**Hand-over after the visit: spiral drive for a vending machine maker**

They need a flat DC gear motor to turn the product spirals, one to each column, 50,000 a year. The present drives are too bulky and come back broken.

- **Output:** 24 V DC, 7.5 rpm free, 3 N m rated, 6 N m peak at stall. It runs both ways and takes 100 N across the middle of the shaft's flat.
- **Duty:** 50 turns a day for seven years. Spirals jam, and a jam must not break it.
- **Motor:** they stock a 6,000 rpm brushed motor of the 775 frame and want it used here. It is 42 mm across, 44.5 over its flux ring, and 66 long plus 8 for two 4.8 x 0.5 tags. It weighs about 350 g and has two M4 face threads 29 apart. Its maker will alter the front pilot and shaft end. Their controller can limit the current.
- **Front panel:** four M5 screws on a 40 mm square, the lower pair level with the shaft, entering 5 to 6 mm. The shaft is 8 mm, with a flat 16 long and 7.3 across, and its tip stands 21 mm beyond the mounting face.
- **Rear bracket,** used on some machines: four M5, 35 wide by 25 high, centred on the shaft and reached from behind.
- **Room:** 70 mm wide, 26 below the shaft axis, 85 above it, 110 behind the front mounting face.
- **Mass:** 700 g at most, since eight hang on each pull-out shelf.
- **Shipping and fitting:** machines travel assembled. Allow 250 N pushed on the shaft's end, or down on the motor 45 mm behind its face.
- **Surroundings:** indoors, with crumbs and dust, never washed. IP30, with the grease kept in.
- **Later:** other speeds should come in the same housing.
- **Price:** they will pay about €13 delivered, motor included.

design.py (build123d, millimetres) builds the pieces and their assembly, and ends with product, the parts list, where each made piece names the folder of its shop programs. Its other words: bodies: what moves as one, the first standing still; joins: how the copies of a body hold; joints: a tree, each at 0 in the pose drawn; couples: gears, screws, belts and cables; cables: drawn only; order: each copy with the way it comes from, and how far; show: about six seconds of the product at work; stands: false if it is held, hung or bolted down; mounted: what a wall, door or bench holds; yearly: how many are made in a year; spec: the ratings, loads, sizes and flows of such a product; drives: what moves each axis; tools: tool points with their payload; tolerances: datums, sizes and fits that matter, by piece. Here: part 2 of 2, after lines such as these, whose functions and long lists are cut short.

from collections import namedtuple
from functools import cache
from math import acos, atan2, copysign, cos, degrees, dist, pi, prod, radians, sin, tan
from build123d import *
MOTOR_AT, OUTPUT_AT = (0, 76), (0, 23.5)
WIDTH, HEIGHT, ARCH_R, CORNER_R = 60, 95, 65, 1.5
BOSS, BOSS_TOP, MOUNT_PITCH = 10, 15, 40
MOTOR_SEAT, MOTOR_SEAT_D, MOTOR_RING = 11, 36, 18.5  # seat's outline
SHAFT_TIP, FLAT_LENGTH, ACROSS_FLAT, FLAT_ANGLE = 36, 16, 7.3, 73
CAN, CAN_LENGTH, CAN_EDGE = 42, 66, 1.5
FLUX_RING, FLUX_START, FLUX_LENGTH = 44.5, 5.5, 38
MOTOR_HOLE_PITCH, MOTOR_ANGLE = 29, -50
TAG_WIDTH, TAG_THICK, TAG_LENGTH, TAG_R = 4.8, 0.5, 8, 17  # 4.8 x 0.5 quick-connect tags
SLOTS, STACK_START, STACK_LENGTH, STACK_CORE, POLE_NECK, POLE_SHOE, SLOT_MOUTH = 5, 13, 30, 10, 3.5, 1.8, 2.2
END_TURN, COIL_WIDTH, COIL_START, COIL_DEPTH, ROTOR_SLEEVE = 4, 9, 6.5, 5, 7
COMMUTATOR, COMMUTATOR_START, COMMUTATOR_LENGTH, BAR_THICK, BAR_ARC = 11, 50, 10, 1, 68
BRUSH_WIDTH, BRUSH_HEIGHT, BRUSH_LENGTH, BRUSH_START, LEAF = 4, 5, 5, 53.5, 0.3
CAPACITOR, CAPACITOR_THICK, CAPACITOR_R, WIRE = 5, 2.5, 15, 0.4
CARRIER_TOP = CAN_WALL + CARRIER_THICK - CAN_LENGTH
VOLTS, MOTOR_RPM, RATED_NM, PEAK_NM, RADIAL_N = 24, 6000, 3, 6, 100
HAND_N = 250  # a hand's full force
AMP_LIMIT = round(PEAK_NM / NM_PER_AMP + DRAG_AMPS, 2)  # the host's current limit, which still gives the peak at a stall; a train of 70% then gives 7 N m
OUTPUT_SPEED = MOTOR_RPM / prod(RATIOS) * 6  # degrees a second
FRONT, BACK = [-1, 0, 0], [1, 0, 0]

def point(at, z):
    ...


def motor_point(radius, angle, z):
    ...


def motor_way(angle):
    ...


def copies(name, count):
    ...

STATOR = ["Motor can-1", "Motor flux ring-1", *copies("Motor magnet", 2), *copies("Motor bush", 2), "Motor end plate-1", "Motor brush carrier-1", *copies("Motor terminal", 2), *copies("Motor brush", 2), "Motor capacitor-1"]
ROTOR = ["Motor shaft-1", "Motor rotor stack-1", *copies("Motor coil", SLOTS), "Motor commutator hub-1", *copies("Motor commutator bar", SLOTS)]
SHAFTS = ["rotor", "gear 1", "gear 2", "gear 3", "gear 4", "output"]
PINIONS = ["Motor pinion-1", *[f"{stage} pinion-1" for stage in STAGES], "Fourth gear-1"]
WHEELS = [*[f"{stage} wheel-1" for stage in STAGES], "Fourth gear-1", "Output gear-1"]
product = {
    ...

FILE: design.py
    # Speed is that without load, and the peak is the least that AMP_LIMIT gives. Like others of its kind, the train does not lock.
    # No current limit takes up the rotor's 1.9 J when a load stops dead from full speed. The first wheel must slip then, and as drawn it can't.
    "drives": [{"joint": "output", "by": ["Motor can-1", "Motor shaft-1"], "rated": RATED_NM, "peak": PEAK_NM, "speed": round(OUTPUT_SPEED), "brake": False}],
    "tools": [{"on": "Output shaft-1", "at": point(OUTPUT_AT, SHAFT_TIP - FLAT_LENGTH / 2), "payload_kg": RADIAL_N / 10}],
    # One rail: 24 V DC from the host's H-bridge, which holds the fuse and the stop switch; 0.3 A at the rated torque, limited to AMP_LIMIT, 0.4 A.
    # It arrives on the motor's two tags, and runs through leaf arms, brushes and bars to the coils. There is no brake, encoder or sensor.
    "cables": [
        *[{"d": WIRE, "finish": "copper", "through": [  # each coil's two tails, to the bars beside it
            ["rotor", motor_point(COIL_START + COIL_DEPTH / 2, k * 360 / SLOTS + side * 3, -STACK_START - STACK_LENGTH - END_TURN), BACK],
            ["rotor", motor_point(COMMUTATOR / 2, (k + side / 4) * 360 / SLOTS, -COMMUTATOR_START - BAR_THICK), motor_way((k + side / 4) * 360 / SLOTS + 180)]]}
          for k in range(SLOTS) for side in (1, -1)],
        *[{"d": WIRE, "finish": "tin", "through": [  # the capacitor's leads, to the tags
            ["case", motor_point(CAPACITOR_R, 90 - side * degrees(CAPACITOR / 2 / CAPACITOR_R), CARRIER_TOP + CAPACITOR_THICK / 2), motor_way(90 - side * 90)],
            ["case", motor_point(TAG_R, 90 - side * (90 - degrees(TAG_WIDTH / 2 / TAG_R)), -BRUSH_START - BRUSH_HEIGHT - WIRE), motor_way(270)]]}
          for side in (1, -1)],
    ],
    "order": [
        {"put": ["Base-1"]},
        {"put": ["Bush-1", *copies("Thin pin", 3), "Thick pin-1"], "from": FRONT, "travel": 20},
        {"group": "motor", "steps": [{"put": STATOR + ROTOR}, {"put": ["Motor pinion-1"], "from": FRONT, "travel": 10}]},
        {"put": ["@motor"], "from": BACK, "travel": 20},
        {"put": copies("Motor screw", 2), "from": FRONT, "travel": 25},
        {"put": ["Collar-1", "Collar-3"], "from": FRONT, "travel": 20},
        *[step for k in (1, 3) for step in (
            {"group": SHAFTS[k], "steps": [{"put": [PINIONS[k]]}, {"put": [WHEELS[k - 1]], "from": BACK, "travel": 10}]},
            {"put": ["@" + SHAFTS[k]], "from": FRONT, "travel": 20})],
        {"group": "output", "steps": [{"put": ["Output shaft-1"]}, {"put": ["Output gear-1"], "from": FRONT, "travel": 45}]},
        {"put": ["@output"], "from": FRONT, "travel": 30},
        {"group": "gear 2", "steps": [{"put": ["Second pinion-1"]}, {"put": ["Second wheel-1"], "from": FRONT, "travel": 10}]},
        {"put": ["@gear 2"], "from": FRONT, "travel": 45},
        {"put": ["Fourth gear-1"], "from": FRONT, "travel": 45},
        {"put": ["Collar-2", "Spacer ring-1"], "from": FRONT, "travel": 45},
        {"put": ["Thrust washer-1"], "from": FRONT, "travel": 45},  # picked by thickness to set the end play, and drawn at the usual one
        # Pins and teeth take 3 g of synthetic grease, which is no piece here
        {"group": "cover", "steps": [{"put": ["Cover-1"]}, {"put": ["Bush-2", *copies("Dowel", 2)], "from": BACK, "travel": 20}]},
        {"put": ["@cover"], "from": FRONT, "travel": 45},
        {"put": copies("Case screw", 6), "from": FRONT, "travel": 45},
    ],
    "show": [{"move": {"output": 200}, "seconds": 200 / OUTPUT_SPEED, "steady": True}, {"move": {"output": 130}, "seconds": 70 / OUTPUT_SPEED, "steady": True}],
    "stands": False,
    "mounted": ["Cover-1"],  # by four M5 screws of the host, which enter 5 to 6 deep
    "spec": {
        "size": [SHAFT_TIP + MOTOR_SEAT + CAN_LENGTH + TAG_LENGTH, WIDTH, MOTOR_AT[1] + FLUX_RING / 2],
        "grams": 600,
        "volts": VOLTS,
        "watts": round(VOLTS * AMP_LIMIT, 1),
        "mates": [["Cover-1", "M5"], ["Cover-1", f"holes {MOUNT_PITCH}"]],
        "loads": [
            {"joint": "output", "newton_metres": PEAK_NM},
            {"on": "Output shaft-1", "newtons": RADIAL_N, "way": [0, 0, -1], "at": point(OUTPUT_AT, SHAFT_TIP - FLAT_LENGTH / 2)},
            {"on": "Output shaft-1", "newtons": HAND_N, "way": BACK, "at": point(OUTPUT_AT, SHAFT_TIP)},
            {"on": "Motor can-1", "newtons": HAND_N, "way": [0, 0, -1], "at": motor_point(CAN / 2, 90 - MOTOR_ANGLE, -FLUX_START - FLUX_LENGTH - CAN_EDGE)},
        ],
    },
}
